**Eight-wheel drive cart platform**

**Who needs it**
- Robotics groups that build their own experiments (arms, masts, load frames) and need a low, flat, powered cart under them.
- They set it up and repair it themselves with hand tools.

**What it must do**
- Carry 240 kg. All of it may stand on one 100 × 100 mm foot, anywhere on the deck.
- Move forward or sideways, and turn on the spot in a 1.4 m corridor.
- Reach 1.4 m/s laden.
- Cross 15 mm door sills laden, slowed to 0.4 m/s, and climb 5 % ramps.
- Stop from full speed within 0.5 m, laden. Emergency stop of category 1 to IEC 60204-1.
- Stay put on a 5 % ramp, also without power.
- Run 2.5 hours at an average draw of 500 W.
- 24 V supply; the motors together draw up to 2,240 W at their rating.

**Size and mass**
- Overall width up to 700 mm, for lab doors.
- Deck at least 950 × 500 mm, and no higher than 275 mm when empty.
- Up to 90 kg, so that four people can lift it.

**Surroundings and use**
- Dry indoor floors with dust and grit, 10 to 30 °C.
- Equipment can be fixed along the deck's sides without drilling.
- The battery comes out with hand tools.

**Volume and cost**
- Ten a year, built to order.
- Build cost aim: 15,000 euros each.

**The maker**
- A small robot builder with printers, presses, welding, lathes, mills and sheet-metal machines. It has regular suppliers for castings, mouldings, extrusions, gears, springs, circuit boards, motors and surface treatment.

# The design

**What one wheel carries and pushes**

I rate the cart at 73.6 kg, so a laden wheel carries (240 + 73.6) × 9.81 / 8 = 385 N.

The sill sets the drive torque. A wheel of 85 mm radius meets a 15 mm edge at 35 degrees and needs 385 × tan 34.56° = 265 N of push, or about 530 N for the two wheels of a row. The other six give 6 × 8 / 0.085 = 565 N at 8 N m each, and twice that at their 16 N m peak. A 5 % ramp asks for only 154 N. At 180 rpm the cart runs 1.6 m/s.

Turning a standing wheel scrubs its tyre. With friction of 0.8 and a mean radius of 15 mm in the contact patch, that takes 0.8 × 385 × 0.015 = 4.6 N m.

**Steered wheels instead of rollers**

Mecanum wheels would need no steering. At this size their rollers are about 25 mm thick, so a 15 mm sill met sideways is higher than a roller's radius. I steer all eight wheels instead, by 120 degrees each way. Steering them across each other also parks the cart.

A 200 mm wheel would climb more easily, but it lifts everything by 30 mm and puts the deck's screw heads at 276 mm, over the limit. I take a 170 × 44 airless tyre.

**A motor inside the rim**

A geared motor of this power is about 100 mm long. Beside the tyre it would sweep a circle of 122 mm radius and strike the 260 mm wide battery. A direct-drive hub motor fits in the wheel, and everything that steers turns inside a 90 mm radius. I buy the stator (101 × 28, 27 slots) and a 30-pole magnet ring. The rim, covers and carrier around them are turned from 6061.

At 8 N m I estimate 82 W of loss and windings 108 K over the room. A thermistor lets the driver lower the current from 135 °C.

**Letting the tyre rise under a low deck**

With a swing arm 60 mm long, the hub's 16 N m would lift or press its wheel with 16 / 0.06 = 267 N, against a load of 385 N. Two hard 12 mm rods, 48 mm inboard of the tyre's middle, take that torque sideways and keep the tyre on the steering axis. Each rod bends under 385 × 48 / 2 = 9.2 N m, which is 55 MPa.

Two springs of 13.8 N/mm per wheel sink 294 / 27.6 = 10.7 mm under the payload. The tyre rises into a blind well, 24 mm deep, in the underside of the swivel. Without the well the deck would stand 24 mm higher. The well is closed at its top, so the tyre can't throw grit straight at the steering bearing, a sealed four-point one of 120 × 146 × 13.

**Steering from the side**

A motor on the steering axis would block the hub cable's way, and its gearhead gives only 1.6 N m. I stand it beside the ring, with a 5:1 belt: 1.6 × 5 gives about 7.5 N m after losses, at 180 degrees a second. At 15 N m peak the belt pulls 15 / 0.0716 = 209 N, against 250 N allowed.

The motors of neighbouring modules face each other. Turned toward the cart's ends, they would widen the spin circle from 1.23 to 1.33 m, which leaves under 40 mm a side in the corridor.

**A cable that winds, for want of eight slip rings**

Slip rings for three motor phases and eight signals, eight times over, don't suit the cost aim. The hub cable becomes a flat band of four 2 mm leads. It bows freely up through the swivel and winds 2.4 turns between a turning drum and a fixed housing. A lug meets hardened pins near 128 degrees, before the cable is strained.

**A deck for one foot**

The frame is 30 × 30 slotted aluminium profile. The outer rails' side slots stay open for the group's equipment. Deck plates and rails weigh about 12 kg; in steel they would weigh 35 kg and take the cart over 90 kg.

For the single foot I could thicken the 3 mm deck to 5 mm, which adds 3.4 kg. Five more cross rails add 2.1 kg with their brackets and fixings, and leave no gap over 114 mm. I estimate 155 MPa under the foot, against a yield of 193.

The deck is in nine plates, so the battery's plate comes off by four screws.

**Stopping and parking without eight brakes**

Eight holding brakes cost money and room in the hubs. Instead, relays short the motor phases whenever power or the run line drops. I estimate 1,200 N of braking for each m/s, so the laden cart stops in 314 × 1.6 / 1,200 = 0.42 m. After a press of the stop button the steering stays live for 1.7 s and sets the wheels 45 degrees across each other.

The battery is a bought 24 V, 60 Ah pack. Energy that it refuses goes to a resistor on a finned heat sink under the rear rail. Drivers and most of the switchgear hang under two plates in the end bays, over sheet pans. Most power leads lie in the pans, away from the wheels.

**Eighty modules a year**

Ten carts need 80 or 160 of most module pieces, too few to pay for casting dies or moulds.
- Rails, posts and heat sink are sawn from stock profile.
- Deck, plates, tray and pans are laser-cut 5052 and, where needed, bent. All their features lie in the flat.
- Rings, pulleys, rims and covers are turned from 6061, then drilled or milled; blocks and clamp plates are milled. Pocket corners are rounded for the cutter.
- Axles are C45, with ground seats.
- Belt covers, cable drums, housings and caps are printed in PA12, which allows undercuts without tooling.

**Putting it together, and getting back in**

Slot nuts go into the rails first, held by sprung balls. Each module is built on the bench, bolted under the frame, and then gets its springs, hub and foot plate from below. Drum and housing go in from above, then the electronics, battery and pans, and the deck last. For a battery change, the middle deck plate and the rail over the battery come off.

**Check against the brief**

- Payload 240 kg: met when it is spread or centred, with 55 MPa in the rods standing, against a yield of at least 340 for shaft steel. On a single foot the deck plate is to be tested. With that foot near a corner the target is missed: five wheels can lift, and by moments the one at the corner then carries about 1,920 N, five times its share, and rides on its bump stops. The springs must be stiffer; how much has to be worked out, together with their room beside the hub cable and that wheel's load on rods and bearings, and the cart will ride harder. Standing, that wheel would take 5 × 4.6 = 23 N m to steer, over the 15 N m peak, so the controller must be set to steer it only while the cart rolls. Parked wheels can't roll, so before a start the others must first turn parallel to it, and for parking it must turn first. The next most laden wheel carries about 910 N and takes 0.8 × 910 × 0.015 = 11 N m standing, within the peak. If the stop button is pressed on a standing cart, the hubs can't roll it, and that wheel may not reach its parking angle; whether the others then hold the cart is to be tested.
- Forward, sideways, on the spot: met; the spin circle is 1.23 m, in a corridor of 1.4.
- Speed: met, 1.6 m/s against 1.4.
- Sill: to be tested. Sideways, four wheels meet it at once, which takes more than the hubs' rated torque. With a foot near a corner, the wheel there needs 1,920 × tan 34.56° = 1,320 N of push, and the three wheels that may then grip give about 3 × 16 / 0.085 = 565 N at their peak. From a standstill that is a miss; whether a run-up at 0.4 m/s carries the cart over has to be worked out and tested, and if it doesn't, the hubs need more peak torque. Laden, only 4 mm of spring travel is left before the bump stops, and a sill at full speed could overload the rods. Thicker ones don't fit inside the springs and the swivel bearing, so the controller must get a 0.4 m/s setting for sills, the handbook must demand it, and the rods have to be checked for the blow at that speed.
- Ramp, climbing: met, 154 N against 753 N, and against 3 × 8 / 0.085 = 282 N if only three wheels grip.
- Stop in 0.5 m: 0.42 m estimated, to be tested. It needs a floor friction of about 0.6. With a foot near a corner it is missed: only three wheels may then grip, which makes it 0.42 × 8 / 3 = 1.1 m. The brakes named under the next point but one must come on with the stop and be sized for this too.
- Category 1 stop: provided by the timed steering supply and contactor; to be tested.
- Staying put on a ramp: met once parked with the load spread, which takes a floor friction of only 0.05 / cos 45° = 0.07; with a foot near a corner the grip has to be worked out. Missed if all power fails while it travels: it then creeps at 154 / 1,200 = 0.13 m/s. The four middle wheels must each get a spring-applied brake that power releases, able to hold at least 1.5 × 154 × 0.085 = 20 N m alone, as a foot near a corner can take the load off the other three; this costs money, and room has to be found at those four hubs and for two more leads in each of their cables.
- Endurance: met with a new battery, 1,440 / 500 = 2.9 h; below 87 % of its capacity it falls short and must be replaced.
- Motor power: not shown. 8 × (151 at the shaft + 82 lost + 45 for steering) = 2,224 W at 24 V is within 1 % of the 2,240, and the loss is an estimate. The draw has to be measured, and the rated torque lowered if it is over.
- Width: met, 624 mm over the rings, against 700.
- Deck: met, 1,088 × 588 mm, 243 mm high and 246 over the screw heads, against 950 × 500 and 275.
- Mass: 73.6 kg rated. A sum of the pieces comes nearer 81 kg; both are under 90, and it is to be weighed.
- Dust: sealed bearings and closed wells; to be tested.
- Heat: to be tested. In a 30 °C room, continuous full torque brings the windings to about 138 °C, where the driver already trims the current.
- Fixing along the sides: met, by the open slots.
- Battery removal: met with hand tools, but a rail has to come out too.
- Repair with hand tools: met for modules, hubs and boards, which are screwed in. Hub bearings and bushes need a press, so they must come as spares in their covers and blocks.
- Cost: not costed; it has to be before release, against 15,000 euros. Standard profile, one module used eight times, and no slip rings or moulds serve it.

Still open: each corner module's fourth bolt goes into a printed corner cap, and whether its insert holds under a corner load has to be worked out.

To the buyer: the model that follows doesn't yet have the stiffer springs or the four brakes. Both hold up its release, so please don't build from it before they are in.

design.py (build123d, millimetres) builds the pieces and their assembly, and ends with product, the parts list, where each made piece names the folder of its shop programs. Its other words: bodies: what moves as one, the first standing still; joins: how the copies of a body hold; joints: a tree, each at 0 in the pose drawn; stops: copies that meet at the end of a range; couples: gears, screws, belts and cables; rolls: how it runs on the floor; springs: their two ends; cables: drawn only; order: each copy with the way it comes from, and how far; show: about six seconds of the product at work; along: threaded on before the wire is fixed; carries: the load of its use; yearly: how many are made in a year; spec: the ratings, loads, sizes and flows of such a product; drives: what moves each axis; tools: tool points with their payload. Part 1 of 4:

FILE: design.py
"""Eight-wheel drive cart: a slotted frame under a flat deck, on eight steered, sprung hub-motor modules."""
import math

from build123d import *


# ---- Frame and deck
WIDTH, LENGTH = 590, 1090
DECK_TOP = 243
SHEET = 3  # deck, panel, driver plates and battery tray
RAIL, RAIL_R = 30, 2  # T-slot profile 30 x 30, slot 8
SLOT, SLOT_LIP, SLOT_ROOM, SLOT_SIDE, SLOT_DEEP = 8, 2.1, 16.5, 5, 9
RAIL_CORE, RAIL_VOID, RAIL_VOID_AT = 6.8, 4.2, 11.6
RAIL_TOP = DECK_TOP - SHEET
RAIL_LOW, RAIL_MID = RAIL_TOP - RAIL, RAIL_TOP - RAIL / 2
OUTER_X, INNER_X, END_Y, CROSS_Y = (WIDTH - RAIL) / 2, 164, (LENGTH - RAIL) / 2, 136  # middles of the rails
LONG_RAIL, END_RAIL, CROSS_RAIL = LENGTH - 2 * RAIL, WIDTH - 2 * RAIL, 2 * INNER_X - RAIL
RIB_STEP = 72  # a cross rail lies this far to each side of an end bay's middle, and one lies over the battery: no span of the deck is over 114
DECK_INSET, DECK_R, SEAM = 1, 18, 0.5
JOG, JOG_RUN, JOG_SLANT = 8, 33, 14  # the long seams step round the screws
SCREW_STEP, END_SCREW_Y = 40, 480
STRIP_SCREW_YS = (CROSS_Y - SCREW_STEP / 2, CROSS_Y + SCREW_STEP / 2, END_Y)  # hold the strips' tabs
PAIR_SCREW_YS = (CROSS_Y - 1.5 * SCREW_STEP, CROSS_Y + 1.5 * SCREW_STEP, END_SCREW_Y)  # on inner and outer rails
CORNER_R, CORNER_POCKET, CORNER_POCKET_DEEP = 14, 16, 14
INSERT_D, INSERT_L = 6, 10
TONGUE_L, TONGUE_PLAY = 14, 0.15  # a corner cap's tongues in the upper and lower slots of both its rails
NUT_L, NUT_BALL, NUT_BALL_X = 12, 2.6, 4.3  # slot nuts with a sprung ball
BRACKET, BRACKET_WALL, BRACKET_RIB, BRACKET_HOLE = 28, 4, 3, 18
SPARE_NUT_YS, SPARE_NUT_L, SPARE_SCREW_XS, SPARE_SCREW_L = (154, 499), 28, (1, 9), 8
CLEAR = {3: 3.4, 4: 4.5, 5: 5.5, 6: 6.6, 8: 9}
PITCH = {3: 0.5, 4: 0.7, 5: 0.8, 6: 1, 8: 1.25}
LEAD = 0.5  # lead-in chamfer

# ---- Wheel modules: side, place along the row, steering angle, wheel angle
TRACK_X, WHEEL_PITCH = (OUTER_X + INNER_X) / 2, 314
MODULES = [(1, 0, -24, 13), (1, 1, -4, 53), (1, 2, 4, 63), (1, 3, 16, 63), (-1, 0, -28, 23), (-1, 1, 0, 0), (-1, 2, 0, 0), (-1, 3, 0, 0)]
STEER_RANGE, TRAVEL, DROOP = 120, 15, 2  # a wheel rises and drops so far from where it carries the empty cart
SQUEEZE = 7  # room beyond the travel for the bump stops to give

# Swivel ring and module plate
RING_D, RING_H, RING_BORE = 180, 24, 141
RING_Z = RAIL_LOW - RING_H
RING_BOLTS = [(x * (OUTER_X - TRACK_X), y * (END_Y - 1.5 * WHEEL_PITCH)) for x in (1, -1) for y in (1, -1)]
RING_SCREW_R, RING_SCREW_ANGLES, RING_TAP = 83, (30, 150, 210, 330), 10
DOWEL, DOWEL_L, DOWEL_HOLE, DOWEL_PLAY = 4, 12, 3.98, 0.2  # m6 pins, pressed into the ring and free in the plate
HOME_ANGLE, RADIAL_Z, STOP_SPREAD, STOP_L, STOP_TIP_R = 165, 17, 22, 24, 65  # a stop pin stands to each side of the home sensor
STOP_ANGLES = (HOME_ANGLE - STOP_SPREAD, HOME_ANGLE + STOP_SPREAD)
HOME_D, HOME_PITCH, HOME_L, HOME_GAP = 5, 0.5, 32, 0.5  # inductive sensor M5 x 0.5; its thread and lock nut set the gap
SLEW, SLEW_PLAY = (120, 146, 13), 0.04  # four-point bearing: bore, outside, width; both rings are a sliding fit
NIP = 0.15  # each race stands this much out of its seat, so that the plate over it clamps it
MODULE_PLATE, TIP_R, TIP_Y = 4, 56, 94
PLATE_Z = RING_Z - MODULE_PLATE

# Steering: 16:1 gear motor and a 5GT belt, which pulls 209 N at peak torque
BELT_PITCH, BELT_W, BELT_TEETH, BELT_PLD, BELT_BACK = 5, 9, 108, 0.57, 1.2
BELT_TOOTH_R, BELT_ROOT_R = 1.45, 0.5  # the 5GT tooth: a round crown on two root fillets, 3.9 wide at the land
PULLEY_TEETH, PINION_TEETH = 90, 18
GROOVE_DEEP, GROOVE_R, GROOVE_FLANK, GROOVE_TIP_R = 2.2, 1.55, 15, 0.5  # the 5GT groove: depth, root radius, slope of its flanks, tip radius
PULLEY_PITCH_R, PINION_PITCH_R = (n * BELT_PITCH / (2 * math.pi) for n in (PULLEY_TEETH, PINION_TEETH))
PULLEY_R, PINION_R = PULLEY_PITCH_R - BELT_PLD, PINION_PITCH_R - BELT_PLD
MOTOR_Y, MOTOR_ADJUST = 121.2, 1
MOTOR_D, MOTOR_H, GEARHEAD_H, MOTOR_PCD, MOTOR_TAP, MOTOR_LEAD_Z = 52, 50, 14, 45, 8, 18
MOTOR_SHAFT, MOTOR_COLLAR, MOTOR_KEY, MOTOR_KEY_TO = 10, 13, 3, 6.4
PINION_FACE, PINION_H, PINION_FLANGE, PINION_BORE, PINION_HOLE = 9.6, 11.6, 31, MOTOR_SHAFT + 0.02, 32
BELT_Z = PLATE_Z - BELT_W - 1

# Belt cover and pulley guard: each comes off past the wheel
COVER_H, COVER_R, COVER_TIP_R, COVER_WALL, COVER_FLOOR = 12, 76, 54, 2, 1.5
COVER_SCREWS, COVER_BOSS, COVER_GRIP = ((43, 88), (-43, 88), (0, 143.5)), 9, 6.5
COVER_NOTCH, GUARD_SCREW_R, GUARD_SCREW_ANGLES, GUARD_LUG = (18, 12, 3.5), 81.5, (195, 345), 2.5

# Swivel: large pulley and bearing spigot in one, heights from its underside
FLANGE_R, FLANGE_H, TEETH_TOP, SHOULDER_R = 73, 1.5, 11, 62.5
SWIVEL_Z = BELT_Z - FLANGE_H
SHOULDER_TOP = RING_Z - SWIVEL_Z
SWIVEL_H = SHOULDER_TOP + SLEW[2] - NIP
SPIGOT_R, SLEW_SEAT_R = (SLEW[0] - SLEW_PLAY) / 2, (SLEW[1] + SLEW_PLAY) / 2
WELL_W, WELL_R, WELL_STEPS = 48, 9, ((120, 8), (100, 24))  # the tyre rises into a blind well: length and depth of its two steps
SEAT_R, SEAT_DEEP, ROD_DEEP = 12.5, 7.5, 23.5
CABLE_X, CABLE_SLOT = -42, (31, 13, 4.5)  # the hub cable swings in this slot, which passes its plugs: length, width, corner
CLAMP_T, CLAMP_BORE, CLAMP_SCREW_R, CLAMP_TAP, CLAMP_HEAD_HOLE = 8, 88, 52, 10, 12
CLAMP_COUNTERBORE, CLAMP_GRIP, CLAMP_PLAY, CLAMP_SLOT_L = 8.5, 5, 0.04, 6  # the plate's play on its pilot, and across its dowel's slot
PILOT_R, PILOT_TOP, PILOT_DOWEL_DEEP = (CLAMP_BORE - CLAMP_PLAY) / 2, SWIVEL_H + 2.5, 6
CAM_R, LUG_R, LUG_HALF = 64, 68, 28

# Hub cable: four leads, in a round sleeve where they lie still, and bonded side by side where they move
HUB_CABLE, CORE_D, CORES = 6, 2, 4
FLAT_W = CORES * CORE_D
DRUM_Z, DRUM_R, DRUM_PLAY, DRUM_WALL, DRUM_FLANGE_R, DRUM_FLOOR, DRUM_H = 197, 35, 0.2, 2, 37.5, 30, 41  # heights from its foot
DRUM_HUB_R, DRUM_LIP_ANGLE, DRUM_WINDOW, DRUM_TUNNEL_H = 16, 45, 16, 21
DRUM_SCREWS, DRUM_BOSS, DRUM_GRIP, DRUM_TAP = ((28, 10), (28, -10)), 9, 4, 7.5
SLEEVE_X, SLEEVE_Z, SLEEVE_L, SLEEVE_HOLE, SLEEVE_LIP = 2, 10, 8, 16, 1.2  # the grommet in the drum, whose hole passes the plugs
HOUSING_R, HOUSING_GAP, HOUSING_LEG, OUTLET_Y, OUTLET_JOG, OUTLET_END = 36, 1, (35, 68), 22, 10, 44
STILL_R = 7  # bends in which the leads never move
BOW, BOW_ANGLE, SPIRAL_END, SPIRAL_STEPS = (-40, 186), 55, 900, 10  # a point of their free bow under the empty cart; the angle at which the spiral reaches its outlet

# Suspension
AXLE_Z = 85
ROD_X, ROD_Y, ROD_D, ROD_PLAY, ROD_TAP = -48, 17, 12, 0.04, 14
BLOCK_IN, BLOCK_OUT, BLOCK_W, BLOCK_LOW, BLOCK_HIGH = -17, 15, 58, -16, 45  # from the rods' plane and the axle
BUSH_D, BUSH_L = 14, 15  # sold oversize, and drawn as the H7 bore closes them
SET_SCREW_XS, SET_SCREW_L, DOG_D, DOG_L, DOG_HOLE = (-8, 7), 10, 4, 3, 4.2  # M6 dog points, ISO 4028
SPARE_HOLE, SPARE_HOLE_D, SPARE_HOLE_DEEP = (14, -8), 2.5, 5
FOOT_T, FOOT_W, FOOT_BACK_W, FOOT_BACK, FOOT_CORNER, FOOT_FRONT = 5, 54, 70, 14, -12, -18
FOOT_TOP, BLOCK_TOP, SEAT_Z = AXLE_Z + BLOCK_LOW - DROOP, AXLE_Z + BLOCK_HIGH, SWIVEL_Z + SEAT_DEEP
ROD_L = SWIVEL_Z + ROD_DEEP - FOOT_TOP
SPRING_D, SPRING_WIRE, SPRING_COILS, SPRING_L = 23, 2.8, 5.5, SEAT_Z - BLOCK_TOP
SPRING_FREE = SPRING_L + 2.4  # 13.8 N/mm: as drawn a pair carries 66 N, its share of the empty cart
BUMP_D, BUMP_L = 16.5, SPRING_L - TRAVEL
GUIDE_T, GUIDE_W, GUIDE_DEEP, GUIDE_LOW = 1, 12, 16, 13
GUIDE_HIGH = SWIVEL_Z - AXLE_Z - TRAVEL - SQUEEZE - 1.5
GUIDE_WING_TOP, GUIDE_WING, GUIDE_WING_LOW, GUIDE_CHEEK, GUIDE_CHEEK_LOW = 39, 24, 16, 11, 47
GUIDE_SCREW_Y, GUIDE_SCREW_Z, GUIDE_TAP, GUIDE_TIE_ZS, GUIDE_TIE_L = 16, 32, 6, (21, 32, 43, 54), 4
GUIDE_PERFORATION, GUIDE_PERFORATION_STEP = 1, 2.5  # rows of holes along its bends
GRIP_X, GRIP_Z, GRIP_TOP, GRIP_NOSE, GRIP_PLAY = -11, 29, 57, 6, 0.1  # cord grip in the guide, from the block's face and the axle
GRIP_MOUTH, GRIP_ANGLE, GRIP_PINCH = (1, 53), 50, 0.2  # it aims the leads between the springs
GRIP_PEG, GRIP_PEG_HOLE, GRIP_PEG_L, GRIP_PEG_Z = 4, 4.2, 4, 38

# Hub motor: z runs outboard from the middle of the tyre
TYRE_R, TYRE_HALF, TYRE_CROWN, TYRE_EDGE_R, TREAD_R, TREAD_LINKS, TREAD_W = AXLE_Z, 22, 9, 83.3, 83, 16, 1.3
TYRE_HOLES, TYRE_HOLE_R, TYRE_HOLE_D, TYRE_PORE_RS, TYRE_PORE_D = 36, 74.5, 8, (71, 78.4), 1.7
RIM_R, RIM_HALF, RIM_BORE_R, RIM_STEP_R, RIM_TAP = 67, 19, 56, 54, 9
HUB_R, HUB_SCREW_R, HUB_SCREWS, DOME_R, DOME_TOP = 69, 61.5, 6, 56.5, 35
RECESS_R, RECESS_Z, OUTER_FACE_Z, HUB_SPOT, HUB_SPOT_DEEP = 35, 26, 17, 6.5, 1
INNER_TOP, INNER_TOP_R, INNER_BOSS_R, INNER_BOSS_TOP = -26, 52.5, 21, -29
INNER_FLOOR, INNER_ROOM_R, INNER_SPIGOT_Z, SPIGOT_PLAY, BEARING_LIP = -20, 53, -16.5, 0.05, 2
RIB, POCKET_CORNER = 5, 4.5
OUTER_POCKET, COIL_ROOM, INNER_POCKET = (38.5, 51.5, 14.5), (24, 49.5, 3), (24, 48, 3.5)  # inner radius, outer radius, depth
CAP_R, CAP_TOP, CAP_FLANGE, CAP_WALL, CAP_CEILING, CAP_SCREW_R = 24, 38.5, 2, 2.5, 34.5, 29
BUTTON_R, BUTTON_RECESS_R, BUTTON_DEEP = 7.5, 12.5, 2.2
INNER_BEARING, OUTER_BEARING, END_FLOAT = (20, 32, 7), (15, 28, 7), 0.3  # 6804 and 6902; the inner rings slide, so the covers can't nip them
OUTER_FLOOR = OUTER_FACE_Z + OUTER_BEARING[2] + END_FLOAT
AXLE_D, AXLE_END, AXLE_SLOT, AXLE_SLOT_END, AXLE_BORE = 16, -88, 8, -64, 9
AXLE_SHOULDER = ROD_X + BLOCK_OUT
AXLE_COLLAR, AXLE_SEAT, AXLE_SEAT_Z, AXLE_TIP, AXLE_PLAY = 23, 17, -4, 27, 0.02
AXLE_BORE_END, AXLE_WIRE_BORE, AXLE_PORT, AXLE_PORT_Z, AXLE_FLAT, AXLE_FLAT_L = -8, 4, 8, -12, 7, 24
GROMMET_BORE, GROMMET_L, GROMMET_LIP = 6.4, 7, 1.5
KEY_W, KEY_L, KEY_Z, KEY_SHAFT, KEY_HUB = 5, 12, 4, 3, 2.3  # DIN 6885
CARRIER_R, CARRIER_LIP_R, CARRIER_TOP, CARRIER_ROOM_R, CARRIER_HOLE_R, CARRIER_HOLE_D = 28, 30, 15.5, 24.5, 17.5, 9
PRESS, BOND, RACE_FIT, JOURNAL_PLAY = 0.04, 0.08, 0.012, 0.012  # on the diameter; the hub bearings' turning rings sit in M7, their standing rings on g6
STRETCH, TYRE_STRETCH = 0.975, 0.96  # rubber bores, as a part of their seats
STATOR_R, STACK_HALF, YOKE_R, STATOR_TEETH, TOOTH_W, SHOE, COIL_HALF = 50.5, 14, 31, 27, 5, 2, 17.5
MAGNETS, MAGNET_R, BACK_IRON_R, MAGNET_HALF = 30, 51, 53, 15
HALL, HALL_R, HALL_DEEP, HALL_BOARD = (1.5, 4), 49.5, 3, (43.8, 13, 1)  # Hall sensors in the slot mouths; their board: radius, width, thickness
HALL_ANGLES = [(slot + 0.5) * 360 / STATOR_TEETH for slot in (3, 6, 9)]  # three slots apart: 600 electrical degrees, which is -120
ENCODER_D, ENCODER_SEAT, ENCODER_SLEEVE, ENCODER_TOP, SENSOR_MAGNET = 14.5, 12, 2.5, 30.5, (6, 3)  # the outboard bearing passes over the encoder

# ---- Battery bay
BATTERY = (260, 226, 135)  # it lies under the rails and carries none of the payload
HANDLE, HANDLE_BAR, HANDLE_X, HANDLE_ROOM, HANDLE_WELL = (45, 100, 8), 10, 115, 25, 16  # fold-flat handles, sunk in its top
TRAY_TOP, TRAY_ARM_X, TRAY_ARM_Y, TRAY_LIP, TRAY_LIP_X, TRAY_BEND_R = 71, 192, 38, 22, 120, 4
POST_Y, POST_L, POST_TAP = 18, RAIL_LOW - TRAY_TOP, 20
TERMINAL_X, TERMINAL_Z, SOCKET, BATTERY_SWITCH = 60, 80, (11, 12), (19, 2)  # sunk sockets and on-off switch: across, deep
STRAP_Y, STRAP_W, STRAP_T = 65, 25, 1.2

# ---- Electronics
PANEL_W, PANEL_LOW, PANEL_TOP, PANEL_SCREW_X, PANEL_HOLE_IN = 196, 127, 238, 70, 5
PANEL_Y = RAIL / 2 - END_Y
PANEL_SLOT, SPARE_SLOT = (18, 203, 70, 11), (-50, 201, 42, 11)  # x, z, length, width
EDGING = 1  # wall of the slot's grommet
STOP_X, STOP_Z, STOP_HOLE, STOP_HEAD, STOP_COLLAR_H, STOP_RISE, STOP_TRAVEL, STOP_DEEP = 82, 168, 22.3, 29, 13, 30, 4, 50
PCB, STANDOFF, BOARD_R, BOARD_HOLE, BOARD_HOLE_IN = 1.6, 8, 2, 3.2, 4
CONTROLLER, CONTROLLER_X, CONTROLLER_Z = (148, 58), -8, 170
RECEIVER, RECEIVER_AT, RECEIVER_RISE, RECEIVER_PINS_AT, RECEIVER_HOLE, RECEIVER_HOLE_IN = (37, 37), (-52, -3), 13, (-38, -3), 2.2, 3
CONTROLLER_PLUGS = {"supply": (52, 22), "outlet": (50, -22.5), "right bus": (20.5, -7), "left bus": (9, -7), "stop": (-3, 20), "contactor": (16, 7.5), "enable": (-16, 16), "link": (21, -24), "aux": (-15, -23),
                    "reset": (25.5, 17)}
DRIVER, DRIVER_X, DRIVER_Y = (96, 100), 68, 52
DRIVER_PLUGS = {"hub": (DRIVER[0] / 2, -15), "hub sensors": (DRIVER[0] / 2, 2.6), "steer": (DRIVER[0] / 2, 21), "home": (-30, -43), "power": (-42, 0), "bus A": (-42, -22), "bus B": (-42, 22)}
PEG_D, PEG_IN, PEG_HALF = 3, 4.6, 3.85  # pegs of the steering motor's Micro-Fit 3.0 plug
PLUG_H, XT60_H = 8, 24  # from a board to where the wires leave its upright plugs
BAY_PLATE_X, BAY_PLATE_OUT, BAY_PLATE_IN, BAY_EAR_X, BAY_EAR_Y, BAY_SCREW_Y = 118, -118, 158, 176, 32, 22
BUS, BUS_SCREW_Y, BUS_POLE_X, BUS_STEP = (36, 124, 30), 50, 10, 16
BUS_FEEDS, BUS_SPARE_WAY, BUS_DRIVER_WAYS = (-1, 0), 1, ((-3, -2), (3, 2))  # its terminals, in steps from the middle
FUSE, FUSE_AT, FUSE_SCREW_X, FUSE_STUD_X = (84, 22, 24), (55, 128), 36, 15
CHOPPER, CHOPPER_ROW = (84, 44, 26), 10  # on the rear plate, where the front one has the fuse
BRANCH_FUSE, BRANCH_AT, BRANCH_SCREW_X, BRANCH_STUD_X = (54, 14, 20), (30, 150), 22, 9
CONTACTOR_D, CONTACTOR_H, CONTACTOR_AT, CONTACTOR_SCREW_X, CONTACTOR_STUD_X, COIL_Y = 44, 46, (-45, 128), 30, 10, 14
GEAR_FOOT, ENTRY_DEEP, WIDE_ENTRY, NARROW_ENTRY = 4, 6, 10, 6  # switchgear: mounting feet, and the holes in its covers through which leads reach the terminals
CLINCH, CLINCH_SHANK = {3: (4.2, 6.3, 1.5), 4: (5.4, 7.9, 2)}, 0.9  # self-clinching nuts: shank, body, height
P_CLIP_D, P_CLIP_W, P_CLIP_T, P_CLIP_LINER, P_CLIP_BEND, P_CLIP_HOLE = 6, 12, 0.8, 1.5, 1.5, 5.3  # P-clip 6 x 12
P_CLIP_HX, P_CLIP_END, P_CLIP_RUN, P_CLIP_ARC, P_CLIP_WIDE = 11.5, 17.5, 4, 275, 14.4
CLIP_RISE, CLIP_LEGS = P_CLIP_D / 2 + P_CLIP_LINER + P_CLIP_T, 2 * P_CLIP_T + 0.2
HUB_CLIP_Y, LINK_Z, BUS_Z, HOME_LEAD_Z = 103, 156, 172, 177  # where the hub cables and the leads beside the battery are held, and the home sensors' cables run
MAIN_LEAD, MAIN_LEAD_ZS, THIN_LEAD, LEAD_BEND = 8, (142, 133), 3.6, 3  # 16 mm2, and its heights on the way to the main switch; 2.5 mm2; bends in diameters

# Pans under the drivers, measured like the driver plate, down from its underside
PAN_T, PAN_X, PAN_DEEP, PAN_LEDGE, PAN_RIM, PAN_HEM, PAN_SLOPE = 1, 125, 80, 35, 21, 5, 24
PAN_OUT, PAN_LEDGE_Y, PAN_WALL_END, PAN_IN = -124, -104, 169, WHEEL_PITCH - BATTERY[1] / 2 - 3
PAN_RAMP_Y = PAN_LEDGE_Y + (PAN_DEEP - PAN_LEDGE) / math.tan(math.radians(PAN_SLOPE))
PAN_FLOOR_SCREWS, PAN_LEDGE_SCREWS = ((110, 118), (-110, 118)), ((60, -111), (-60, -111))
PAN_TIE, PAN_TIE_SPAN, PAN_TIE_SLOT = (-100, 184), 13, (6, 2.5)  # slots for a cable tie round the main switch's leads
STANDOFFS = {3: (5.5, 6), 4: (7, 8)}  # across the flats, length of the threads

# Main switch and reset button, on a panel under the left rail; x runs toward the front
SIDE_PANEL_W, SIDE_FLANGE, SIDE_BEND_R, SIDE_SCREW_X, SWITCH_Z = 126, 27, 4, 55, 158
ISOLATOR, ISOLATOR_X, ISOLATOR_HOLE, ISOLATOR_SCREW_STEP, ISOLATOR_TAP, ISOLATOR_STUD_Y = (52, 52, 44), 30, 38, 36, 8, 12
KNOB_D, KNOB_DISC, KNOB_H, KNOB_BAR, KNOB_SHAFT = 36, 6, 20, 10, 10
RESET_X, RESET_HOLE, RESET_BARREL, RESET_THREAD_L, RESET_DEPTH, RESET_TAB_L, RESET_TABS = -36, 16.2, 16, 15, 26, 7, ((-4, 0), (0, 0), (4, 0))
RESET_HEAD, RESET_HEAD_H, RESET_BUTTON, RESET_RAISE, RESET_TRAVEL, RESET_NUT, RESET_PANEL = 18, 2, 12, 0.3, 2.5, 18, 2

# Braking resistor and its thermostat, on a heat sink under the rear rail
SINK_Y, SINK_L, SINK_BASE, SINK_SCREW_X = 494, 100, 6, 78
FINS, FIN_PITCH, FIN_H, FIN_ROOT, FIN_TIP = 16, 13, 30, 3, 2
RESISTOR, RESISTOR_Y, RESISTOR_SCREW_Y, RESISTOR_LEAD_Z = (60, 66, 25), -14, 27, 9
THERMOSTAT_X, THERMOSTAT_D, THERMOSTAT_H, THERMOSTAT_SCREW_Y = 65, 26, 16, 19

UP, DOWN = (Align.CENTER, Align.CENTER, Align.MIN), (Align.CENTER, Align.CENTER, Align.MAX)


# ---- Features
def polar(r, angle):
    return r * math.cos(math.radians(angle)), r * math.sin(math.radians(angle))


def eased(points, closed=True):
    """Lines and arcs (start, end, middle or None) through corners; a corner's third value is a radius, or, if negative, a chamfer."""
    stations = []
    for i, (x, y, *size) in enumerate(points):
        here = Vector(x, y)
        if not size or not closed and i in (0, len(points) - 1):
            stations.append((here, None, here))
            continue
        back, on = ((Vector(*p[:2]) - here).normalized() for p in (points[i - 1], points[(i + 1) % len(points)]))
        half = math.radians(back.get_angle(on)) / 2
        leg = size[0] / math.tan(half) if size[0] > 0 else -size[0]
        middle = here + (back + on).normalized() * (size[0] / math.sin(half) - size[0]) if size[0] > 0 else None
        stations.append((here + back * leg, middle, here + on * leg))
    parts = []
    for i, (start, middle, end) in enumerate(stations):
        parts.append((start, end, middle))
        if closed or i < len(stations) - 1:
            parts.append((end, stations[(i + 1) % len(stations)][0], None))
    return [p for p in parts if (p[0] - p[1]).length > 1e-6]


def outline(points, plane=Plane.XY):
    with BuildSketch(plane) as sketch:
        with BuildLine():
            for start, end, middle in eased(points):
                Line(start, end) if middle is None else ThreePointArc(start, middle, end)
        make_face()
    return sketch.sketch


def teardrop(r, tip_r, tip_y):
    """Two circles on the y axis and their common tangents."""
    slope = math.degrees(math.asin((r - tip_r) / tip_y))
    (x0, y0), (x1, y1) = polar(r, slope), polar(tip_r, slope)
    with BuildSketch() as sketch:
        with BuildLine():
            ThreePointArc((-x0, y0), (0, -r), (x0, y0))
            Line((x0, y0), (x1, y1 + tip_y))
            ThreePointArc((x1, y1 + tip_y), (0, tip_y + tip_r), (-x1, y1 + tip_y))
            Line((-x1, y1 + tip_y), (-x0, y0))
        make_face()
    return sketch.sketch


def groove(points, width):
    """The outline of a groove of even width along points."""
    path = [Vector(*p) for p in points]
    normals = [(b - a).normalized().cross(Vector(0, 0, 1)) for a, b in zip(path, path[1:])]
    shifts = [(a + b) * (width / 2 / (1 + a.dot(b))) for a, b in zip(normals[:1] + normals, normals + normals[-1:])]
    return [(q.X, q.Y) for q in [p + s for p, s in zip(path, shifts)] + [p - s for p, s in zip(path, shifts)][::-1]]


def bent(points, width, r):
    """The same with round corners, of radius r along its middle: a bent sheet, or the way of a flat cable."""
    path = [Vector(*p) for p in points]
    turns = [0, *[(b - a).cross(c - b).Z for a, b, c in zip(path, path[1:], path[2:])], 0]
    radii = [(r + side * math.copysign(width / 2, turn),) if turn else () for side in (1, -1) for turn in turns[::side]]
    return [(*corner, *radius) for corner, radius in zip(groove(points, width), radii)]


def pilot_depth(d, depth):
    return depth + 3 * PITCH[d]


def tapped(d, depth):
    """Blind tapped holes down from the current locations."""
    Cylinder(d / 2, depth, align=DOWN, mode=Mode.SUBTRACT)
    Cylinder((d - PITCH[d]) / 2, pilot_depth(d, depth), align=DOWN, mode=Mode.SUBTRACT)


def corner_holes(size):
    return [(x * (size[0] / 2 - BOARD_HOLE_IN), y * (size[1] / 2 - BOARD_HOLE_IN)) for x in (1, -1) for y in (1, -1)]


def facing(origin, z, x=None):
    return Plane(origin, x_dir=x, z_dir=z).location


def under(x, y, z):
    return Location((x, y, z), (180, 0, 0))


def radial(angle, r, z):
    return facing((*polar(r, angle), z), (*polar(1, angle), 0), (0, 0, 1))


# ---- Frame
def slot_side(play=0):
    """One side of the slot that opens to +x, from the lip inward."""
    half, room = RAIL / 2, SLOT_ROOM / 2 - play
    return [(half - SLOT_LIP - play, SLOT / 2 - play), (half - SLOT_LIP - play, room), (half - SLOT_SIDE + play / 2, room), (half - SLOT_DEEP + play, room - SLOT_DEEP + SLOT_SIDE + play / 2)]


def rail_section():
    side = [(RAIL / 2 + 1, SLOT / 2), *slot_side()]
    with BuildSketch() as section:
        RectangleRounded(RAIL, RAIL, RAIL_R)
        with PolarLocations(0, 4):
            Polygon(*side, *[(x, -y) for x, y in side[::-1]], align=None, mode=Mode.SUBTRACT)
        Circle(RAIL_CORE / 2, mode=Mode.SUBTRACT)
        with GridLocations(2 * RAIL_VOID_AT, 2 * RAIL_VOID_AT, 2, 2):
            Circle(RAIL_VOID / 2, mode=Mode.SUBTRACT)
    return section.sketch


def rail(length):
    with BuildPart() as part:
        extrude(rail_section(), amount=length / 2, both=True)
    return part.part


def make_long_rail():
    return rail(LONG_RAIL)


def make_end_rail():
    return rail(END_RAIL)


def make_cross_rail():
    return rail(CROSS_RAIL)


def make_post():
    with BuildPart() as post:
        extrude(rail_section(), amount=POST_L)
        Cylinder(8 / 2, POST_TAP, align=UP, mode=Mode.SUBTRACT)  # M8 in the core hole
    return post.part


def make_corner_cap():
    """Its tongues lock it between the two rails, and take the corner module's fourth bolt into them."""
    half, side = RAIL / 2, slot_side(TONGUE_PLAY)[1:]
    with BuildPart() as cap:
        extrude(outline([(-half, -half), (half, -half, 1), (half, half, CORNER_R), (-half, half, 1)]), amount=RAIL)
        chamfer(cap.edges().filter_by(Plane.XY), LEAD)
        with BuildSketch(Plane.XY.offset(RAIL)):
            RectangleRounded(CORNER_POCKET, CORNER_POCKET, 4)
        extrude(amount=-CORNER_POCKET_DEEP, mode=Mode.SUBTRACT)
        Cylinder(INSERT_D / 2, INSERT_L + 1.5, align=UP, mode=Mode.SUBTRACT)
        for axis, out in ((Axis.X, (-1, 0, 0)), (Axis.Y, (0, -1, 0))):
            with BuildSketch(Plane(Vector(out) * half + Vector(0, 0, half), x_dir=(0, 0, 1), z_dir=out)):
                with PolarLocations(0, 2):
                    Polygon(*[(x, -y) for x, y in side], *side[::-1], align=None)
                Circle(RAIL_CORE / 2 - TONGUE_PLAY)
            extrude(amount=TONGUE_L)
            chamfer(cap.edges().group_by(axis)[0], LEAD)
    return cap.part


def seam(y0, y1, gap):
    """The long seam from y0 to y1, with a tab of the strip at each end; gap moves it outboard."""
    near, far = INNER_X - JOG + gap, INNER_X + JOG + gap
    return [(near, y0), (near, y0 + JOG_RUN), (far, y0 + JOG_RUN + JOG_SLANT), (far, y1 - JOG_RUN - JOG_SLANT), (near, y1 - JOG_RUN), (near, y1)]


def deck_plate(points, holes):
    # the cut edges are broken by hand
    with BuildPart() as plate:
        extrude(outline(points), amount=SHEET, dir=(0, 0, 1))
        with Locations(*holes):
            Hole(CLEAR[5] / 2)
    return plate.part


MID_SPAN, END_SPAN = (SEAM / 2 - CROSS_Y, CROSS_Y - SEAM / 2), (CROSS_Y + SEAM / 2, LENGTH / 2 - DECK_INSET)


def wide_plate(span):
    edge = seam(*span, -SEAM / 2)
    ys = [s * y for y in PAIR_SCREW_YS for s in (1, -1) if span[0] < s * y < span[1]]
    return deck_plate(edge + [(-x, y) for x, y in edge[::-1]], [(s * INNER_X, y) for y in ys for s in (1, -1)])


def strip(span, *corner):
    holes = [(x, s * y) for x, ys in ((INNER_X, STRIP_SCREW_YS), (OUTER_X, PAIR_SCREW_YS)) for y in ys for s in (1, -1) if span[0] < s * y < span[1]]
    x = WIDTH / 2 - DECK_INSET
    return deck_plate([(x, span[0]), (x, span[1], *corner), *seam(*span, SEAM / 2)[::-1]], holes)


def make_middle_deck_plate():
    return wide_plate(MID_SPAN)


def make_end_deck_plate():
    return wide_plate(END_SPAN)


def make_middle_deck_strip():
    return strip(MID_SPAN)


def make_corner_deck_strip():
    return strip(END_SPAN, DECK_R)


def make_bracket():
    with BuildPart() as bracket:
        extrude(outline([(0, 0), (BRACKET, 0), (BRACKET, BRACKET_WALL), (BRACKET_WALL, BRACKET), (0, BRACKET)]), amount=BRACKET / 2, both=True)
        with Locations((BRACKET_WALL, BRACKET_WALL)):
            Box(BRACKET, BRACKET, BRACKET - 2 * BRACKET_RIB, align=(Align.MIN, Align.MIN, Align.CENTER), mode=Mode.SUBTRACT)
        with Locations(*BRACKET_SEATS):
            Cylinder(CLEAR[5] / 2, BRACKET_WALL, align=UP, mode=Mode.SUBTRACT)
    return bracket.part


BRACKET_SEATS = (facing((BRACKET_HOLE, 0, 0), (0, 1, 0), (1, 0, 0)), facing((0, BRACKET_HOLE, 0), (1, 0, 0), (0, 1, 0)))


def make_slot_nut():
    """For profile 30, slot 8: its shoulders lie on z = 0, the slot runs along x. A sprung ball on the slot's floor keeps it where it is set."""
    across, wide, thick, bevel, neck = 16, 7.8, 4.2, 1.8, 1.6
    with BuildPart() as nut:
        extrude(outline([(-across / 2, 0), (-across / 2, -thick, -bevel), (across / 2, -thick, -bevel), (across / 2, 0)], Plane.YZ), amount=NUT_L / 2, both=True)
        Box(NUT_L, wide, neck, align=UP)
        with Locations((NUT_BALL_X, 0)):
            Cylinder(NUT_BALL / 2, SLOT_DEEP - SLOT_LIP, align=DOWN)  # the ball in its cup
        Hole(5 / 2)
    return nut.part


def make_spare_nut():
    """Slot bar for profile 30, slot 8; two set screws jack it against the lips."""
    across, thick, neck = 12, 4.6, 1.6
    with BuildPart() as nut:
        extrude(outline([(-across / 2, 0), (-across / 2, -thick, -2), (across / 2, -thick, -2), (across / 2, 0)], Plane.YZ), amount=SPARE_NUT_L / 2, both=True)
        Box(SPARE_NUT_L, SLOT - 0.2, neck, align=UP)
        with Locations(*[(x, 0) for x in SPARE_SCREW_XS]):
            Hole(5 / 2)
    return nut.part


# ---- Steering
RING_SCREWS = [polar(RING_SCREW_R, a) for a in RING_SCREW_ANGLES]
RING_DOWELS = [(RING_SCREW_R, 0), (-RING_SCREW_R, 0)]
MOTOR_SCREWS = [polar(MOTOR_PCD / 2, 45 + 90 * k) for k in range(4)]
CLAMP_SCREWS = [polar(CLAMP_SCREW_R, 45 + 90 * k) for k in range(4)]
GUARD_SCREWS = [polar(GUARD_SCREW_R, a) for a in GUARD_SCREW_ANGLES]
RODS = [(ROD_X, ROD_Y), (ROD_X, -ROD_Y)]
HOUSING_LEGS = [(s * HOUSING_LEG[0], HOUSING_LEG[1]) for s in (1, -1)]
HOUSING_HOLES = [(x, s * y) for x, y in HOUSING_LEGS for s in (1, -1)]  # the housing stands on the motor's side, whichever that is


def make_swivel_ring():
    seat, bore, r = SLEW_SEAT_R, RING_BORE / 2, RING_D / 2
    with BuildPart() as ring:
        revolve(outline([(seat, NIP, -LEAD), (r, NIP, -LEAD), (r, RING_H, -LEAD), (bore, RING_H, -LEAD), (bore, SLEW[2]), (seat, SLEW[2])], Plane.XZ), Axis.Z)
        with Locations(*RING_BOLTS):
            Hole(CLEAR[5] / 2)
        with Locations(*RING_DOWELS):
            Hole(DOWEL_HOLE / 2)
        with Locations(*[under(x, y, NIP) for x, y in RING_SCREWS]):
            tapped(4, RING_TAP)
        with Locations(*[(x, y, RING_H) for x, y in HOUSING_HOLES]):
            tapped(3, DRUM_TAP)
        for angle, d in (*[(a, DOWEL_HOLE) for a in STOP_ANGLES], (HOME_ANGLE, HOME_D)):
            with Locations(radial(angle, r, RADIAL_Z)):
                Cylinder(d / 2, r - bore + 1, align=DOWN, mode=Mode.SUBTRACT)
    return ring.part


def module_plate_blank():
    with BuildSketch() as blank:
        add(teardrop(RING_D / 2, TIP_R, TIP_Y))
        Circle(RING_BORE / 2, mode=Mode.SUBTRACT)  # its rim clamps the outer race
        with Locations((0, MOTOR_Y)):
            SlotCenterToCenter(2 * MOTOR_ADJUST, PINION_HOLE, rotation=90, mode=Mode.SUBTRACT)
            with Locations(*MOTOR_SCREWS):
                SlotCenterToCenter(2 * MOTOR_ADJUST, CLEAR[4], rotation=90, mode=Mode.SUBTRACT)
        for places, d in ((RING_BOLTS, CLEAR[5]), (RING_SCREWS, CLEAR[4])):
            with Locations(*places):
                Circle(d / 2, mode=Mode.SUBTRACT)
    return blank.sketch


def make_module_plate():
    with BuildPart() as plate:
        extrude(module_plate_blank(), amount=MODULE_PLATE)
        with Locations(*RING_DOWELS):
            Hole((DOWEL + DOWEL_PLAY) / 2)
        with Locations(*COVER_SCREWS, *GUARD_SCREWS):
            Hole(3 / 2)
    return plate.part


def groove_side(r, inset=0):
    """Half a 5GT groove on +x: its floor, both ends of its flank, and the end of its tip radius; inset moves them into the groove."""
    along, across = Vector(polar(1, GROOVE_FLANK)), Vector(polar(1, GROOVE_FLANK + 90))
    root = Vector(r - GROOVE_DEEP + GROOVE_R, 0)
    beside = root + across * (GROOVE_R + GROOVE_TIP_R)
    flank = along * (math.sqrt((r - GROOVE_TIP_R) ** 2 - beside.dot(across) ** 2) - beside.dot(along))
    foot = root + across * (GROOVE_R - inset)
    return Vector(r - GROOVE_DEEP + inset, 0), foot, foot + flank, (beside + flank).normalized() * (r + inset)


def pulley_section(r, teeth):
    """For a 5GT belt, with one groove on -y."""
    floor, *left = groove_side(r)
    corners = [*[Vector(p.X, -p.Y) for p in left[::-1]], floor, *left]
    with BuildSketch() as section:
        with BuildLine():
            for k in range(teeth):
                land, top, foot, low, next_foot, next_top, next_land = (p.rotate(Axis.Z, 360 * k / teeth - 90) for p in corners)
                RadiusArc(land, top, -GROOVE_TIP_R)
                Line(top, foot)
                ThreePointArc(foot, low, next_foot)
                Line(next_foot, next_top)
                RadiusArc(next_top, next_land, -GROOVE_TIP_R)
                RadiusArc(next_land, land.rotate(Axis.Z, 360 / teeth), -r)
        make_face()
    return section.sketch


def cable_slot():
    with BuildSketch() as slot:
        with Locations((CABLE_X, 0)):
            RectangleRounded(*CABLE_SLOT)
    return slot.sketch


def make_swivel():
    with BuildPart() as swivel:
        revolve(outline([(0, 0), (FLANGE_R, 0, -LEAD), (FLANGE_R, FLANGE_H), (SHOULDER_R, FLANGE_H), (SHOULDER_R, SHOULDER_TOP), (SPIGOT_R, SHOULDER_TOP), (SPIGOT_R, SWIVEL_H, -LEAD),
                         (PILOT_R, SWIVEL_H), (PILOT_R, PILOT_TOP, -LEAD), (0, PILOT_TOP)], Plane.XZ), Axis.Z)
        extrude(Pos(Z=FLANGE_H) * pulley_section(PULLEY_R, PULLEY_TEETH), amount=TEETH_TOP - FLANGE_H, dir=(0, 0, 1))
        for length, deep in WELL_STEPS:
            with BuildSketch():
                RectangleRounded(WELL_W, length, WELL_R)
            extrude(amount=deep, mode=Mode.SUBTRACT)
        extrude(cable_slot(), amount=PILOT_TOP, mode=Mode.SUBTRACT)
        with BuildSketch():
            with Locations((ROD_X, 0)):
                SlotCenterToCenter(2 * ROD_Y, 2 * SEAT_R, rotation=90)  # spring seat
        extrude(amount=SEAT_DEEP, mode=Mode.SUBTRACT)
        with Locations(*RODS):
            Cylinder(ROD_D / 2, ROD_DEEP, align=UP, mode=Mode.SUBTRACT)
            with Locations((0, 0, SEAT_DEEP)):
                Cone(ROD_D / 2 + LEAD, ROD_D / 2, LEAD, align=UP, mode=Mode.SUBTRACT)
            Hole(CLEAR[6] / 2)
        with Locations(*[(x, y, SWIVEL_H) for x, y in CLAMP_SCREWS]):
            tapped(4, CLAMP_TAP)
        with Locations((CLAMP_SCREW_R, 0, SWIVEL_H)):
            Hole(DOWEL_HOLE / 2, PILOT_DOWEL_DEEP + 1)
        with Locations((0, 0, DRUM_Z - SWIVEL_Z)):
            Cylinder(DRUM_R + DRUM_PLAY, DRUM_H, align=UP, mode=Mode.SUBTRACT)  # seat of the cable drum
            with Locations(*DRUM_SCREWS):
                tapped(3, DRUM_TAP)
    return swivel.part


def cam_outline():
    back = HOME_ANGLE - 180
    with BuildSketch() as cam:
        for r, first, last in ((LUG_R, back - LUG_HALF, back + LUG_HALF), (CAM_R, back, HOME_ANGLE)):
            with BuildLine():
                CenterArc((0, 0), r, first, last - first)
                Polyline(polar(r, last), (0, 0), polar(r, first))
            make_face()
        Circle(SHOULDER_R)
    return cam.sketch


def rod_screw_room():
    with BuildSketch() as room:
        with Locations((ROD_X + CLAMP_HEAD_HOLE / 2, 0)):
            RectangleRounded(2 * CLAMP_HEAD_HOLE, 2 * ROD_Y + CLAMP_HEAD_HOLE, CLAMP_HEAD_HOLE / 2)
    return room.sketch


def dowel_slot():
    with BuildSketch() as slot:
        with Locations((CLAMP_SCREW_R, 0)):
            SlotOverall(CLAMP_SLOT_L, DOWEL + CLAMP_PLAY)
    return slot.sketch


def make_clamp_plate():
    """Clamps the inner race, centred on the swivel's pilot and clocked by its dowel. Its cam is half a turn long and begins under the home sensor with the wheel straight ahead,
    so the sensor tells to which side it is steered. Its lug meets the stop pins."""
    with BuildPart() as plate:
        extrude(cam_outline(), amount=CLAMP_T)
        Hole(CLAMP_BORE / 2)
        for opening in (rod_screw_room(), cable_slot(), dowel_slot()):
            extrude(opening, amount=CLAMP_T, mode=Mode.SUBTRACT)
        with Locations(*[(x, y, CLAMP_T) for x, y in CLAMP_SCREWS]):
            CounterBoreHole(CLEAR[4] / 2, CLAMP_COUNTERBORE / 2, CLAMP_T - CLAMP_GRIP)
    return plate.part


def make_cable_drum():
    """Turns with the swivel. The flat cable comes in by the tunnel, is held in the grommet, rises through the window, and is folded over behind the lip to wind round the hub."""
    lip = DRUM_HUB_R + CORE_D
    with BuildPart() as drum:
        revolve(outline([(DRUM_R - DRUM_WALL, 0), (DRUM_R, 0, -LEAD), (DRUM_R, DRUM_FLOOR - DRUM_WALL), (DRUM_FLANGE_R, DRUM_FLOOR - DRUM_WALL), (DRUM_FLANGE_R, DRUM_FLOOR), (DRUM_HUB_R, DRUM_FLOOR),
                         (DRUM_HUB_R, DRUM_H, -LEAD), (DRUM_HUB_R - DRUM_WALL, DRUM_H), (DRUM_HUB_R - DRUM_WALL, DRUM_FLOOR), (0, DRUM_FLOOR), (0, DRUM_FLOOR - DRUM_WALL),
                         (DRUM_R - DRUM_WALL, DRUM_FLOOR - DRUM_WALL)], Plane.XZ), Axis.Z)
        with BuildSketch(Plane.XY.offset(DRUM_FLOOR)):
            SlotArc(CenterArc((0, 0), lip + DRUM_WALL / 2, -DRUM_LIP_ANGLE, 2 * DRUM_LIP_ANGLE), DRUM_WALL)
        extrude(amount=DRUM_H - DRUM_FLOOR)
        with BuildSketch():
            Circle(lip)
            with Locations((SLEEVE_X + SLEEVE_L, 0)):
                Rectangle(lip, DRUM_WINDOW, align=(Align.MIN, Align.CENTER), mode=Mode.INTERSECT)
        extrude(amount=DRUM_H, mode=Mode.SUBTRACT)
        with Locations((SLEEVE_X, 0)):
            Box(SLEEVE_L, SLEEVE_HOLE + 4 * DRUM_WALL, DRUM_FLOOR, align=(Align.MIN, Align.CENTER, Align.MIN))
        with Locations(facing((SLEEVE_X, 0, SLEEVE_Z), (1, 0, 0))):
            Cylinder(SLEEVE_HOLE / 2, SLEEVE_L, align=UP, mode=Mode.SUBTRACT)
        Box(DRUM_FLANGE_R, CABLE_SLOT[1], DRUM_TUNNEL_H, align=(Align.MAX, Align.CENTER, Align.MIN), mode=Mode.SUBTRACT)
        with Locations(*DRUM_SCREWS):
            Cylinder(DRUM_BOSS / 2, DRUM_FLOOR, align=UP)
            Hole(CLEAR[3] / 2)
            with Locations((0, 0, DRUM_GRIP)):
                Cylinder(6.2 / 2, DRUM_H, align=UP, mode=Mode.SUBTRACT)
    return drum.part


def outlet(side):
    """The flat cable's way out of the housing, with a jog that grips it."""
    x = HOUSING_R - CORE_D / 2
    return [(side * x, 0), (side * x, OUTLET_Y), (side * (x - OUTLET_JOG), OUTLET_Y + OUTLET_JOG), (side * (x - OUTLET_JOG), OUTLET_END)]


def make_cable_housing():
    """Stands on the swivel ring, round the drum's spiral, with the deck as its lid. The outlet on the inboard side is used."""
    r, floor, top = HOUSING_R + DRUM_WALL, DRUM_Z + DRUM_FLOOR - RAIL_LOW, DRUM_Z + DRUM_H - RAIL_LOW
    with BuildPart() as housing:
        with BuildSketch(Plane.XY.offset(floor - DRUM_WALL)):
            Circle(r)
            Rectangle(2 * r, OUTLET_END, align=(Align.CENTER, Align.MIN))
            with Locations(*HOUSING_LEGS):
                Rectangle(2 * (r - HOUSING_LEG[0]), HOUSING_LEG[1], align=(Align.CENTER, Align.MAX))
        extrude(amount=top - floor + DRUM_WALL)
        Hole(HOUSING_R)
        Cylinder(DRUM_FLANGE_R + HOUSING_GAP, floor + HOUSING_GAP, align=UP, mode=Mode.SUBTRACT)
        for side in (1, -1):
            extrude(outline(bent(outlet(side), CORE_D, STILL_R), Plane.XY.offset(floor)), amount=top, dir=(0, 0, 1), mode=Mode.SUBTRACT)
        with Locations((0, 0, floor)):
            Box(2 * (HOUSING_R - CORE_D / 2), OUTLET_Y - STILL_R, top, align=(Align.CENTER, Align.MIN, Align.MIN), mode=Mode.SUBTRACT)  # blunts the outlets' inner lips
        with Locations(*HOUSING_LEGS):
            Cylinder(DRUM_BOSS / 2, top, align=UP)
            Hole(CLEAR[3] / 2)
            with Locations((0, 0, DRUM_GRIP)):
                Cylinder(6.2 / 2, top, align=UP, mode=Mode.SUBTRACT)
    return housing.part


def make_pinion():
    bore = PINION_BORE / 2
    with BuildPart() as pinion:
        extrude(pulley_section(PINION_R, PINION_TEETH), amount=PINION_FACE, dir=(0, 0, 1))
        revolve(outline([(bore, PINION_FACE), (PINION_FLANGE / 2, PINION_FACE), (PINION_FLANGE / 2, PINION_H, -LEAD), (bore, PINION_H, -LEAD)], Plane.XZ), Axis.Z)
        Hole(bore)
        Box(MOTOR_KEY, MOTOR_KEY_TO, PINION_H, align=(Align.CENTER, Align.MIN, Align.MIN), mode=Mode.SUBTRACT)
        with Locations(radial(90, 0, PINION_FACE / 2)):
            Cylinder(3 / 2, PINION_R, align=UP, mode=Mode.SUBTRACT)  # M3 set screw over the key
    return pinion.part

def make_belt():
    slope = math.asin((PULLEY_PITCH_R - PINION_PITCH_R) / MOTOR_Y)
    wrap, run, tip = PULLEY_PITCH_R * (math.pi / 2 + slope), MOTOR_Y * math.cos(slope), PINION_PITCH_R * (math.pi / 2 - slope)
    step = 2 * (wrap + run + tip) / BELT_TEETH

    def point(s, out):  # s along the pitch line from the back of the large pulley
        s = (s + wrap + run + tip) % (step * BELT_TEETH) - (wrap + run + tip)
        side, s = math.copysign(1, s), abs(s)
        if s > wrap + run:
            turn = slope + (s - wrap - run) / PINION_PITCH_R
            return side * (PINION_PITCH_R + out) * math.cos(turn), MOTOR_Y + (PINION_PITCH_R + out) * math.sin(turn)
        turn, on = min(s, wrap) / PULLEY_PITCH_R - math.pi / 2, max(s - wrap, 0)
        return side * ((PULLEY_PITCH_R + out) * math.cos(turn) - on * math.sin(slope)), (PULLEY_PITCH_R + out) * math.sin(turn) + on * math.cos(slope)

    half, slant = BELT_TOOTH_R + BELT_ROOT_R, BELT_ROOT_R * math.sqrt(0.5)
    root = [(half, 0), (half - slant, BELT_ROOT_R - slant), (BELT_TOOTH_R, BELT_ROOT_R)]  # along the belt, depth
    tooth = [*[(-u, deep) for u, deep in root], (0, half), *root[::-1], (step - half, 0)]
    teeth = [[point(k * step + u, 0.02 - BELT_PLD - deep) for u, deep in tooth] for k in range(BELT_TEETH)]
    edges = [edge for p in teeth for edge in (*[Edge.make_three_point_arc(*p[i:i + 3]) for i in (0, 2, 4)], Edge.make_line(*p[6:]))]
    with BuildPart() as belt:
        with BuildSketch():
            add(teardrop(PULLEY_PITCH_R + BELT_BACK, PINION_PITCH_R + BELT_BACK, MOTOR_Y))
            make_face(edges, mode=Mode.SUBTRACT)
        extrude(amount=BELT_W)
    return belt.part


def make_belt_cover():
    with BuildPart() as cover:
        extrude(teardrop(COVER_R, COVER_TIP_R, TIP_Y), amount=COVER_H)
        extrude(Pos(Z=COVER_FLOOR) * teardrop(COVER_R - COVER_WALL, COVER_TIP_R - COVER_WALL, TIP_Y), amount=COVER_H, mode=Mode.SUBTRACT)
        Cylinder(COVER_R - COVER_WALL, COVER_FLOOR, align=UP, mode=Mode.SUBTRACT)  # the swivel's flange closes it here
        with Locations(*COVER_SCREWS):
            Cylinder(COVER_BOSS / 2, COVER_H, align=UP)
            Cylinder(6.2 / 2, COVER_H - COVER_GRIP, align=UP, mode=Mode.SUBTRACT)
            Hole(CLEAR[3] / 2)
        with Locations(*[(x, y, COVER_H) for x, y in RING_BOLTS + RING_SCREWS if y > 0]):
            Box(*COVER_NOTCH, align=DOWN, mode=Mode.SUBTRACT)  # clears the screw heads under the plate
        split(bisect_by=Plane.XZ.offset(-SEAM / 2), keep=Keep.BOTTOM)
    return cover.part


def make_pulley_guard():
    with BuildPart() as guard:
        Cylinder(COVER_R, COVER_H, align=UP)
        with BuildSketch(Plane.XY.offset(COVER_H)):
            for angle in GUARD_SCREW_ANGLES:
                SlotCenterPoint(polar(COVER_R, angle), polar(GUARD_SCREW_R, angle), COVER_BOSS)
        extrude(amount=-GUARD_LUG)
        Hole(COVER_R - COVER_WALL)
        with Locations(*GUARD_SCREWS):
            Hole(CLEAR[3] / 2)
        split(bisect_by=Plane.XZ.offset(SEAM / 2), keep=Keep.TOP)
    return guard.part


def make_steering_motor():
    r = MOTOR_D / 2
    with BuildPart() as case:
        revolve(outline([(MOTOR_COLLAR / 2 + 0.05, 0), (r, 0, -LEAD), (r, GEARHEAD_H, -LEAD), (r - 1, GEARHEAD_H), (r - 1, MOTOR_H - 8, 2), (r - 6, MOTOR_H - 8), (r - 6, MOTOR_H, 2),
                         (0, MOTOR_H), (0, GEARHEAD_H), (MOTOR_COLLAR / 2 + 0.05, GEARHEAD_H)], Plane.XZ), Axis.Z)
        with Locations(radial(180, r + 1, MOTOR_LEAD_Z)):
            Cylinder(3.5, 4, align=DOWN)  # cable outlet
        with Locations(*MOTOR_SCREWS):
            Cylinder(4 / 2, MOTOR_TAP, align=UP, mode=Mode.SUBTRACT)
    return case.part


def make_steering_shaft():
    end = BELT_Z - RING_Z
    with BuildPart() as shaft:
        revolve(outline([(0, end), (MOTOR_SHAFT / 2, end, -LEAD), (MOTOR_SHAFT / 2, end + PINION_H), (MOTOR_COLLAR / 2, end + PINION_H), (MOTOR_COLLAR / 2, GEARHEAD_H - 0.05), (0, GEARHEAD_H - 0.05)], Plane.XZ), Axis.Z)
        with Locations((0, 0, end + 1)):
            Box(MOTOR_KEY, MOTOR_KEY_TO - 0.2, PINION_H - 2, align=(Align.CENTER, Align.MIN, Align.MIN))  # key, DIN 6885
    return shaft.part


def make_home_sensor():
    nut_at = RING_D / 2 - CAM_R - HOME_GAP
    with BuildPart() as sensor:
        Cylinder(HOME_D / 2, HOME_L, align=UP)
        with BuildSketch(Plane.XY.offset(nut_at)):
            RegularPolygon(7 / 2, 6, major_radius=False)  # lock nut
        extrude(amount=2.5)
    return sensor.part


# ---- Suspension
def make_guide_rod():
    with BuildPart() as rod:
        Cylinder((ROD_D - ROD_PLAY) / 2, ROD_L, align=UP)
        chamfer(rod.edges().filter_by(GeomType.CIRCLE), LEAD)
        with Locations((0, 0, ROD_L), under(0, 0, 0)):
            tapped(6, ROD_TAP)
    return rod.part


def tube(bore, outside, length, edge=0):
    with BuildPart() as part:
        Cylinder(outside / 2, length, align=UP)
        if edge:
            chamfer(part.edges().filter_by(GeomType.CIRCLE), edge)
        Hole(bore / 2)
    return part.part


def make_spring():
    return tube(SPRING_D - 2 * SPRING_WIRE, SPRING_D, SPRING_L)  # the room that its coils take


def make_bump_stop():
    return tube(STRETCH * ROD_D, BUMP_D, BUMP_L)


def make_bush():
    return tube(ROD_D, BUSH_D, BUSH_L, 0.3)


def make_axle_block():
    with BuildPart() as block:
        with Locations((BLOCK_IN, 0, BLOCK_LOW)):
            Box(BLOCK_OUT - BLOCK_IN, BLOCK_W, BLOCK_HIGH - BLOCK_LOW, align=(Align.MIN, Align.CENTER, Align.MIN))
        with Locations((0, ROD_Y), (0, -ROD_Y)):
            Hole(BUSH_D / 2)
        with Locations(Rot(Y=90)):
            Hole(AXLE_D / 2)
        chamfer(block.edges().filter_by(GeomType.CIRCLE), LEAD)
        with Locations(*[(x, 0) for x in SET_SCREW_XS]):
            Cylinder(6 / 2, -BLOCK_LOW, align=DOWN, mode=Mode.SUBTRACT)
        with Locations(*[facing((BLOCK_IN, y, GUIDE_SCREW_Z), (-1, 0, 0)) for y in (GUIDE_SCREW_Y, -GUIDE_SCREW_Y)]):
            tapped(3, GUIDE_TAP)
        with Locations(facing((BLOCK_IN, *SPARE_HOLE), (-1, 0, 0))):
            Cylinder(SPARE_HOLE_D / 2, SPARE_HOLE_DEEP, align=DOWN, mode=Mode.SUBTRACT)
        with Locations(facing((BLOCK_IN, 0, GRIP_PEG_Z), (-1, 0, 0))):
            Cylinder(GRIP_PEG_HOLE / 2, GRIP_PEG_L + 1, align=DOWN, mode=Mode.SUBTRACT)
    return block.part


def make_foot_plate():
    half = FOOT_W / 2
    with BuildPart() as plate:
        with BuildSketch() as plan:
            with BuildLine():
                Polyline((FOOT_CORNER, -half), (FOOT_BACK, -FOOT_BACK_W / 2), (FOOT_BACK, FOOT_BACK_W / 2), (FOOT_CORNER, half))
                ThreePointArc((FOOT_CORNER, half), (FOOT_FRONT, 0), (FOOT_CORNER, -half))
            make_face()
            fillet(plan.vertices(), 2)
            with Locations((0, ROD_Y), (0, -ROD_Y)):
                Circle(CLEAR[6] / 2, mode=Mode.SUBTRACT)
        extrude(amount=FOOT_T)
    return plate.part


def perforations(top, slots=()):
    """Heights of the holes along a bend of the guide, clear of its ends and its slots."""
    heights = [GUIDE_LOW + GUIDE_PERFORATION_STEP * k for k in range(1, int((top - GUIDE_LOW) / GUIDE_PERFORATION_STEP + 0.3))]
    return [z for z in heights if all(abs(z - slot) >= GUIDE_TIE_L / 2 + GUIDE_PERFORATION / 2 + GUIDE_T for slot in slots)]


def make_cable_guide():
    """A hat section on the block's inboard face, which is x = 0; bends of one thickness inside."""
    t, half, web = GUIDE_T, GUIDE_W / 2, -GUIDE_DEEP
    side = [(web, half, 2 * t), (-t, half, t), (-t, GUIDE_WING), (0, GUIDE_WING), (0, half - t, 2 * t), (web + t, half - t, t)]
    section = side + [(x, -y, *r) for x, y, *r in side[::-1]]
    wing = [(GUIDE_WING_LOW, GUIDE_LOW, 2), (GUIDE_WING, GUIDE_WING_TOP, 2)]
    with BuildPart() as guide:
        extrude(outline(section, Plane.XY.offset(GUIDE_LOW)), amount=GUIDE_HIGH - GUIDE_LOW, dir=(0, 0, 1))
        with Locations((-2 * t, 0, GUIDE_WING_TOP)):
            Box(3 * t, 3 * GUIDE_WING, GUIDE_HIGH, align=(Align.MIN, Align.CENTER, Align.MIN), mode=Mode.SUBTRACT)
        face = wing + [(half, GUIDE_WING_TOP), (half, GUIDE_HIGH), (-half, GUIDE_HIGH), (-half, GUIDE_WING_TOP)] + [(-y, z, r) for y, z, r in wing[::-1]]
        extrude(outline(face, Plane.YZ), amount=2 * GUIDE_DEEP, both=True, mode=Mode.INTERSECT)
        with Locations(*[(-2 * t, s * (half - t / 2), GUIDE_CHEEK_LOW) for s in (1, -1)]):
            Box(GUIDE_CHEEK + 2 * t, t, GUIDE_HIGH - GUIDE_CHEEK_LOW, align=(Align.MIN, Align.CENTER, Align.MIN))  # cheeks over the block
        with Locations(*[facing((0, y, GUIDE_SCREW_Z), (1, 0, 0)) for y in (GUIDE_SCREW_Y, -GUIDE_SCREW_Y)]):
            Hole(CLEAR[3] / 2)
        with Locations(*[(web, s * half, z) for z in GUIDE_TIE_ZS for s in (1, -1)]):
            Box(4 * t, 4 * t, GUIDE_TIE_L, mode=Mode.SUBTRACT)  # slots for cable ties, right through the bends
        for (x, y, inward), heights in (((web, half, 1), perforations(GUIDE_HIGH, GUIDE_TIE_ZS)), ((0, half - t, -1), perforations(GUIDE_WING_TOP))):
            with Locations(*[facing((x, s * y, z), (inward, -s * inward, 0)) for z in heights for s in (1, -1)]):
                Cylinder(GUIDE_PERFORATION / 2, 2 * t, align=UP, mode=Mode.SUBTRACT)
    return guide.part


GRIP_WAY = [(GRIP_X, GRIP_Z), (GRIP_X, GRIP_MOUTH[1] - (GRIP_MOUTH[0] - GRIP_X) * math.tan(math.radians(GRIP_ANGLE))), GRIP_MOUTH]
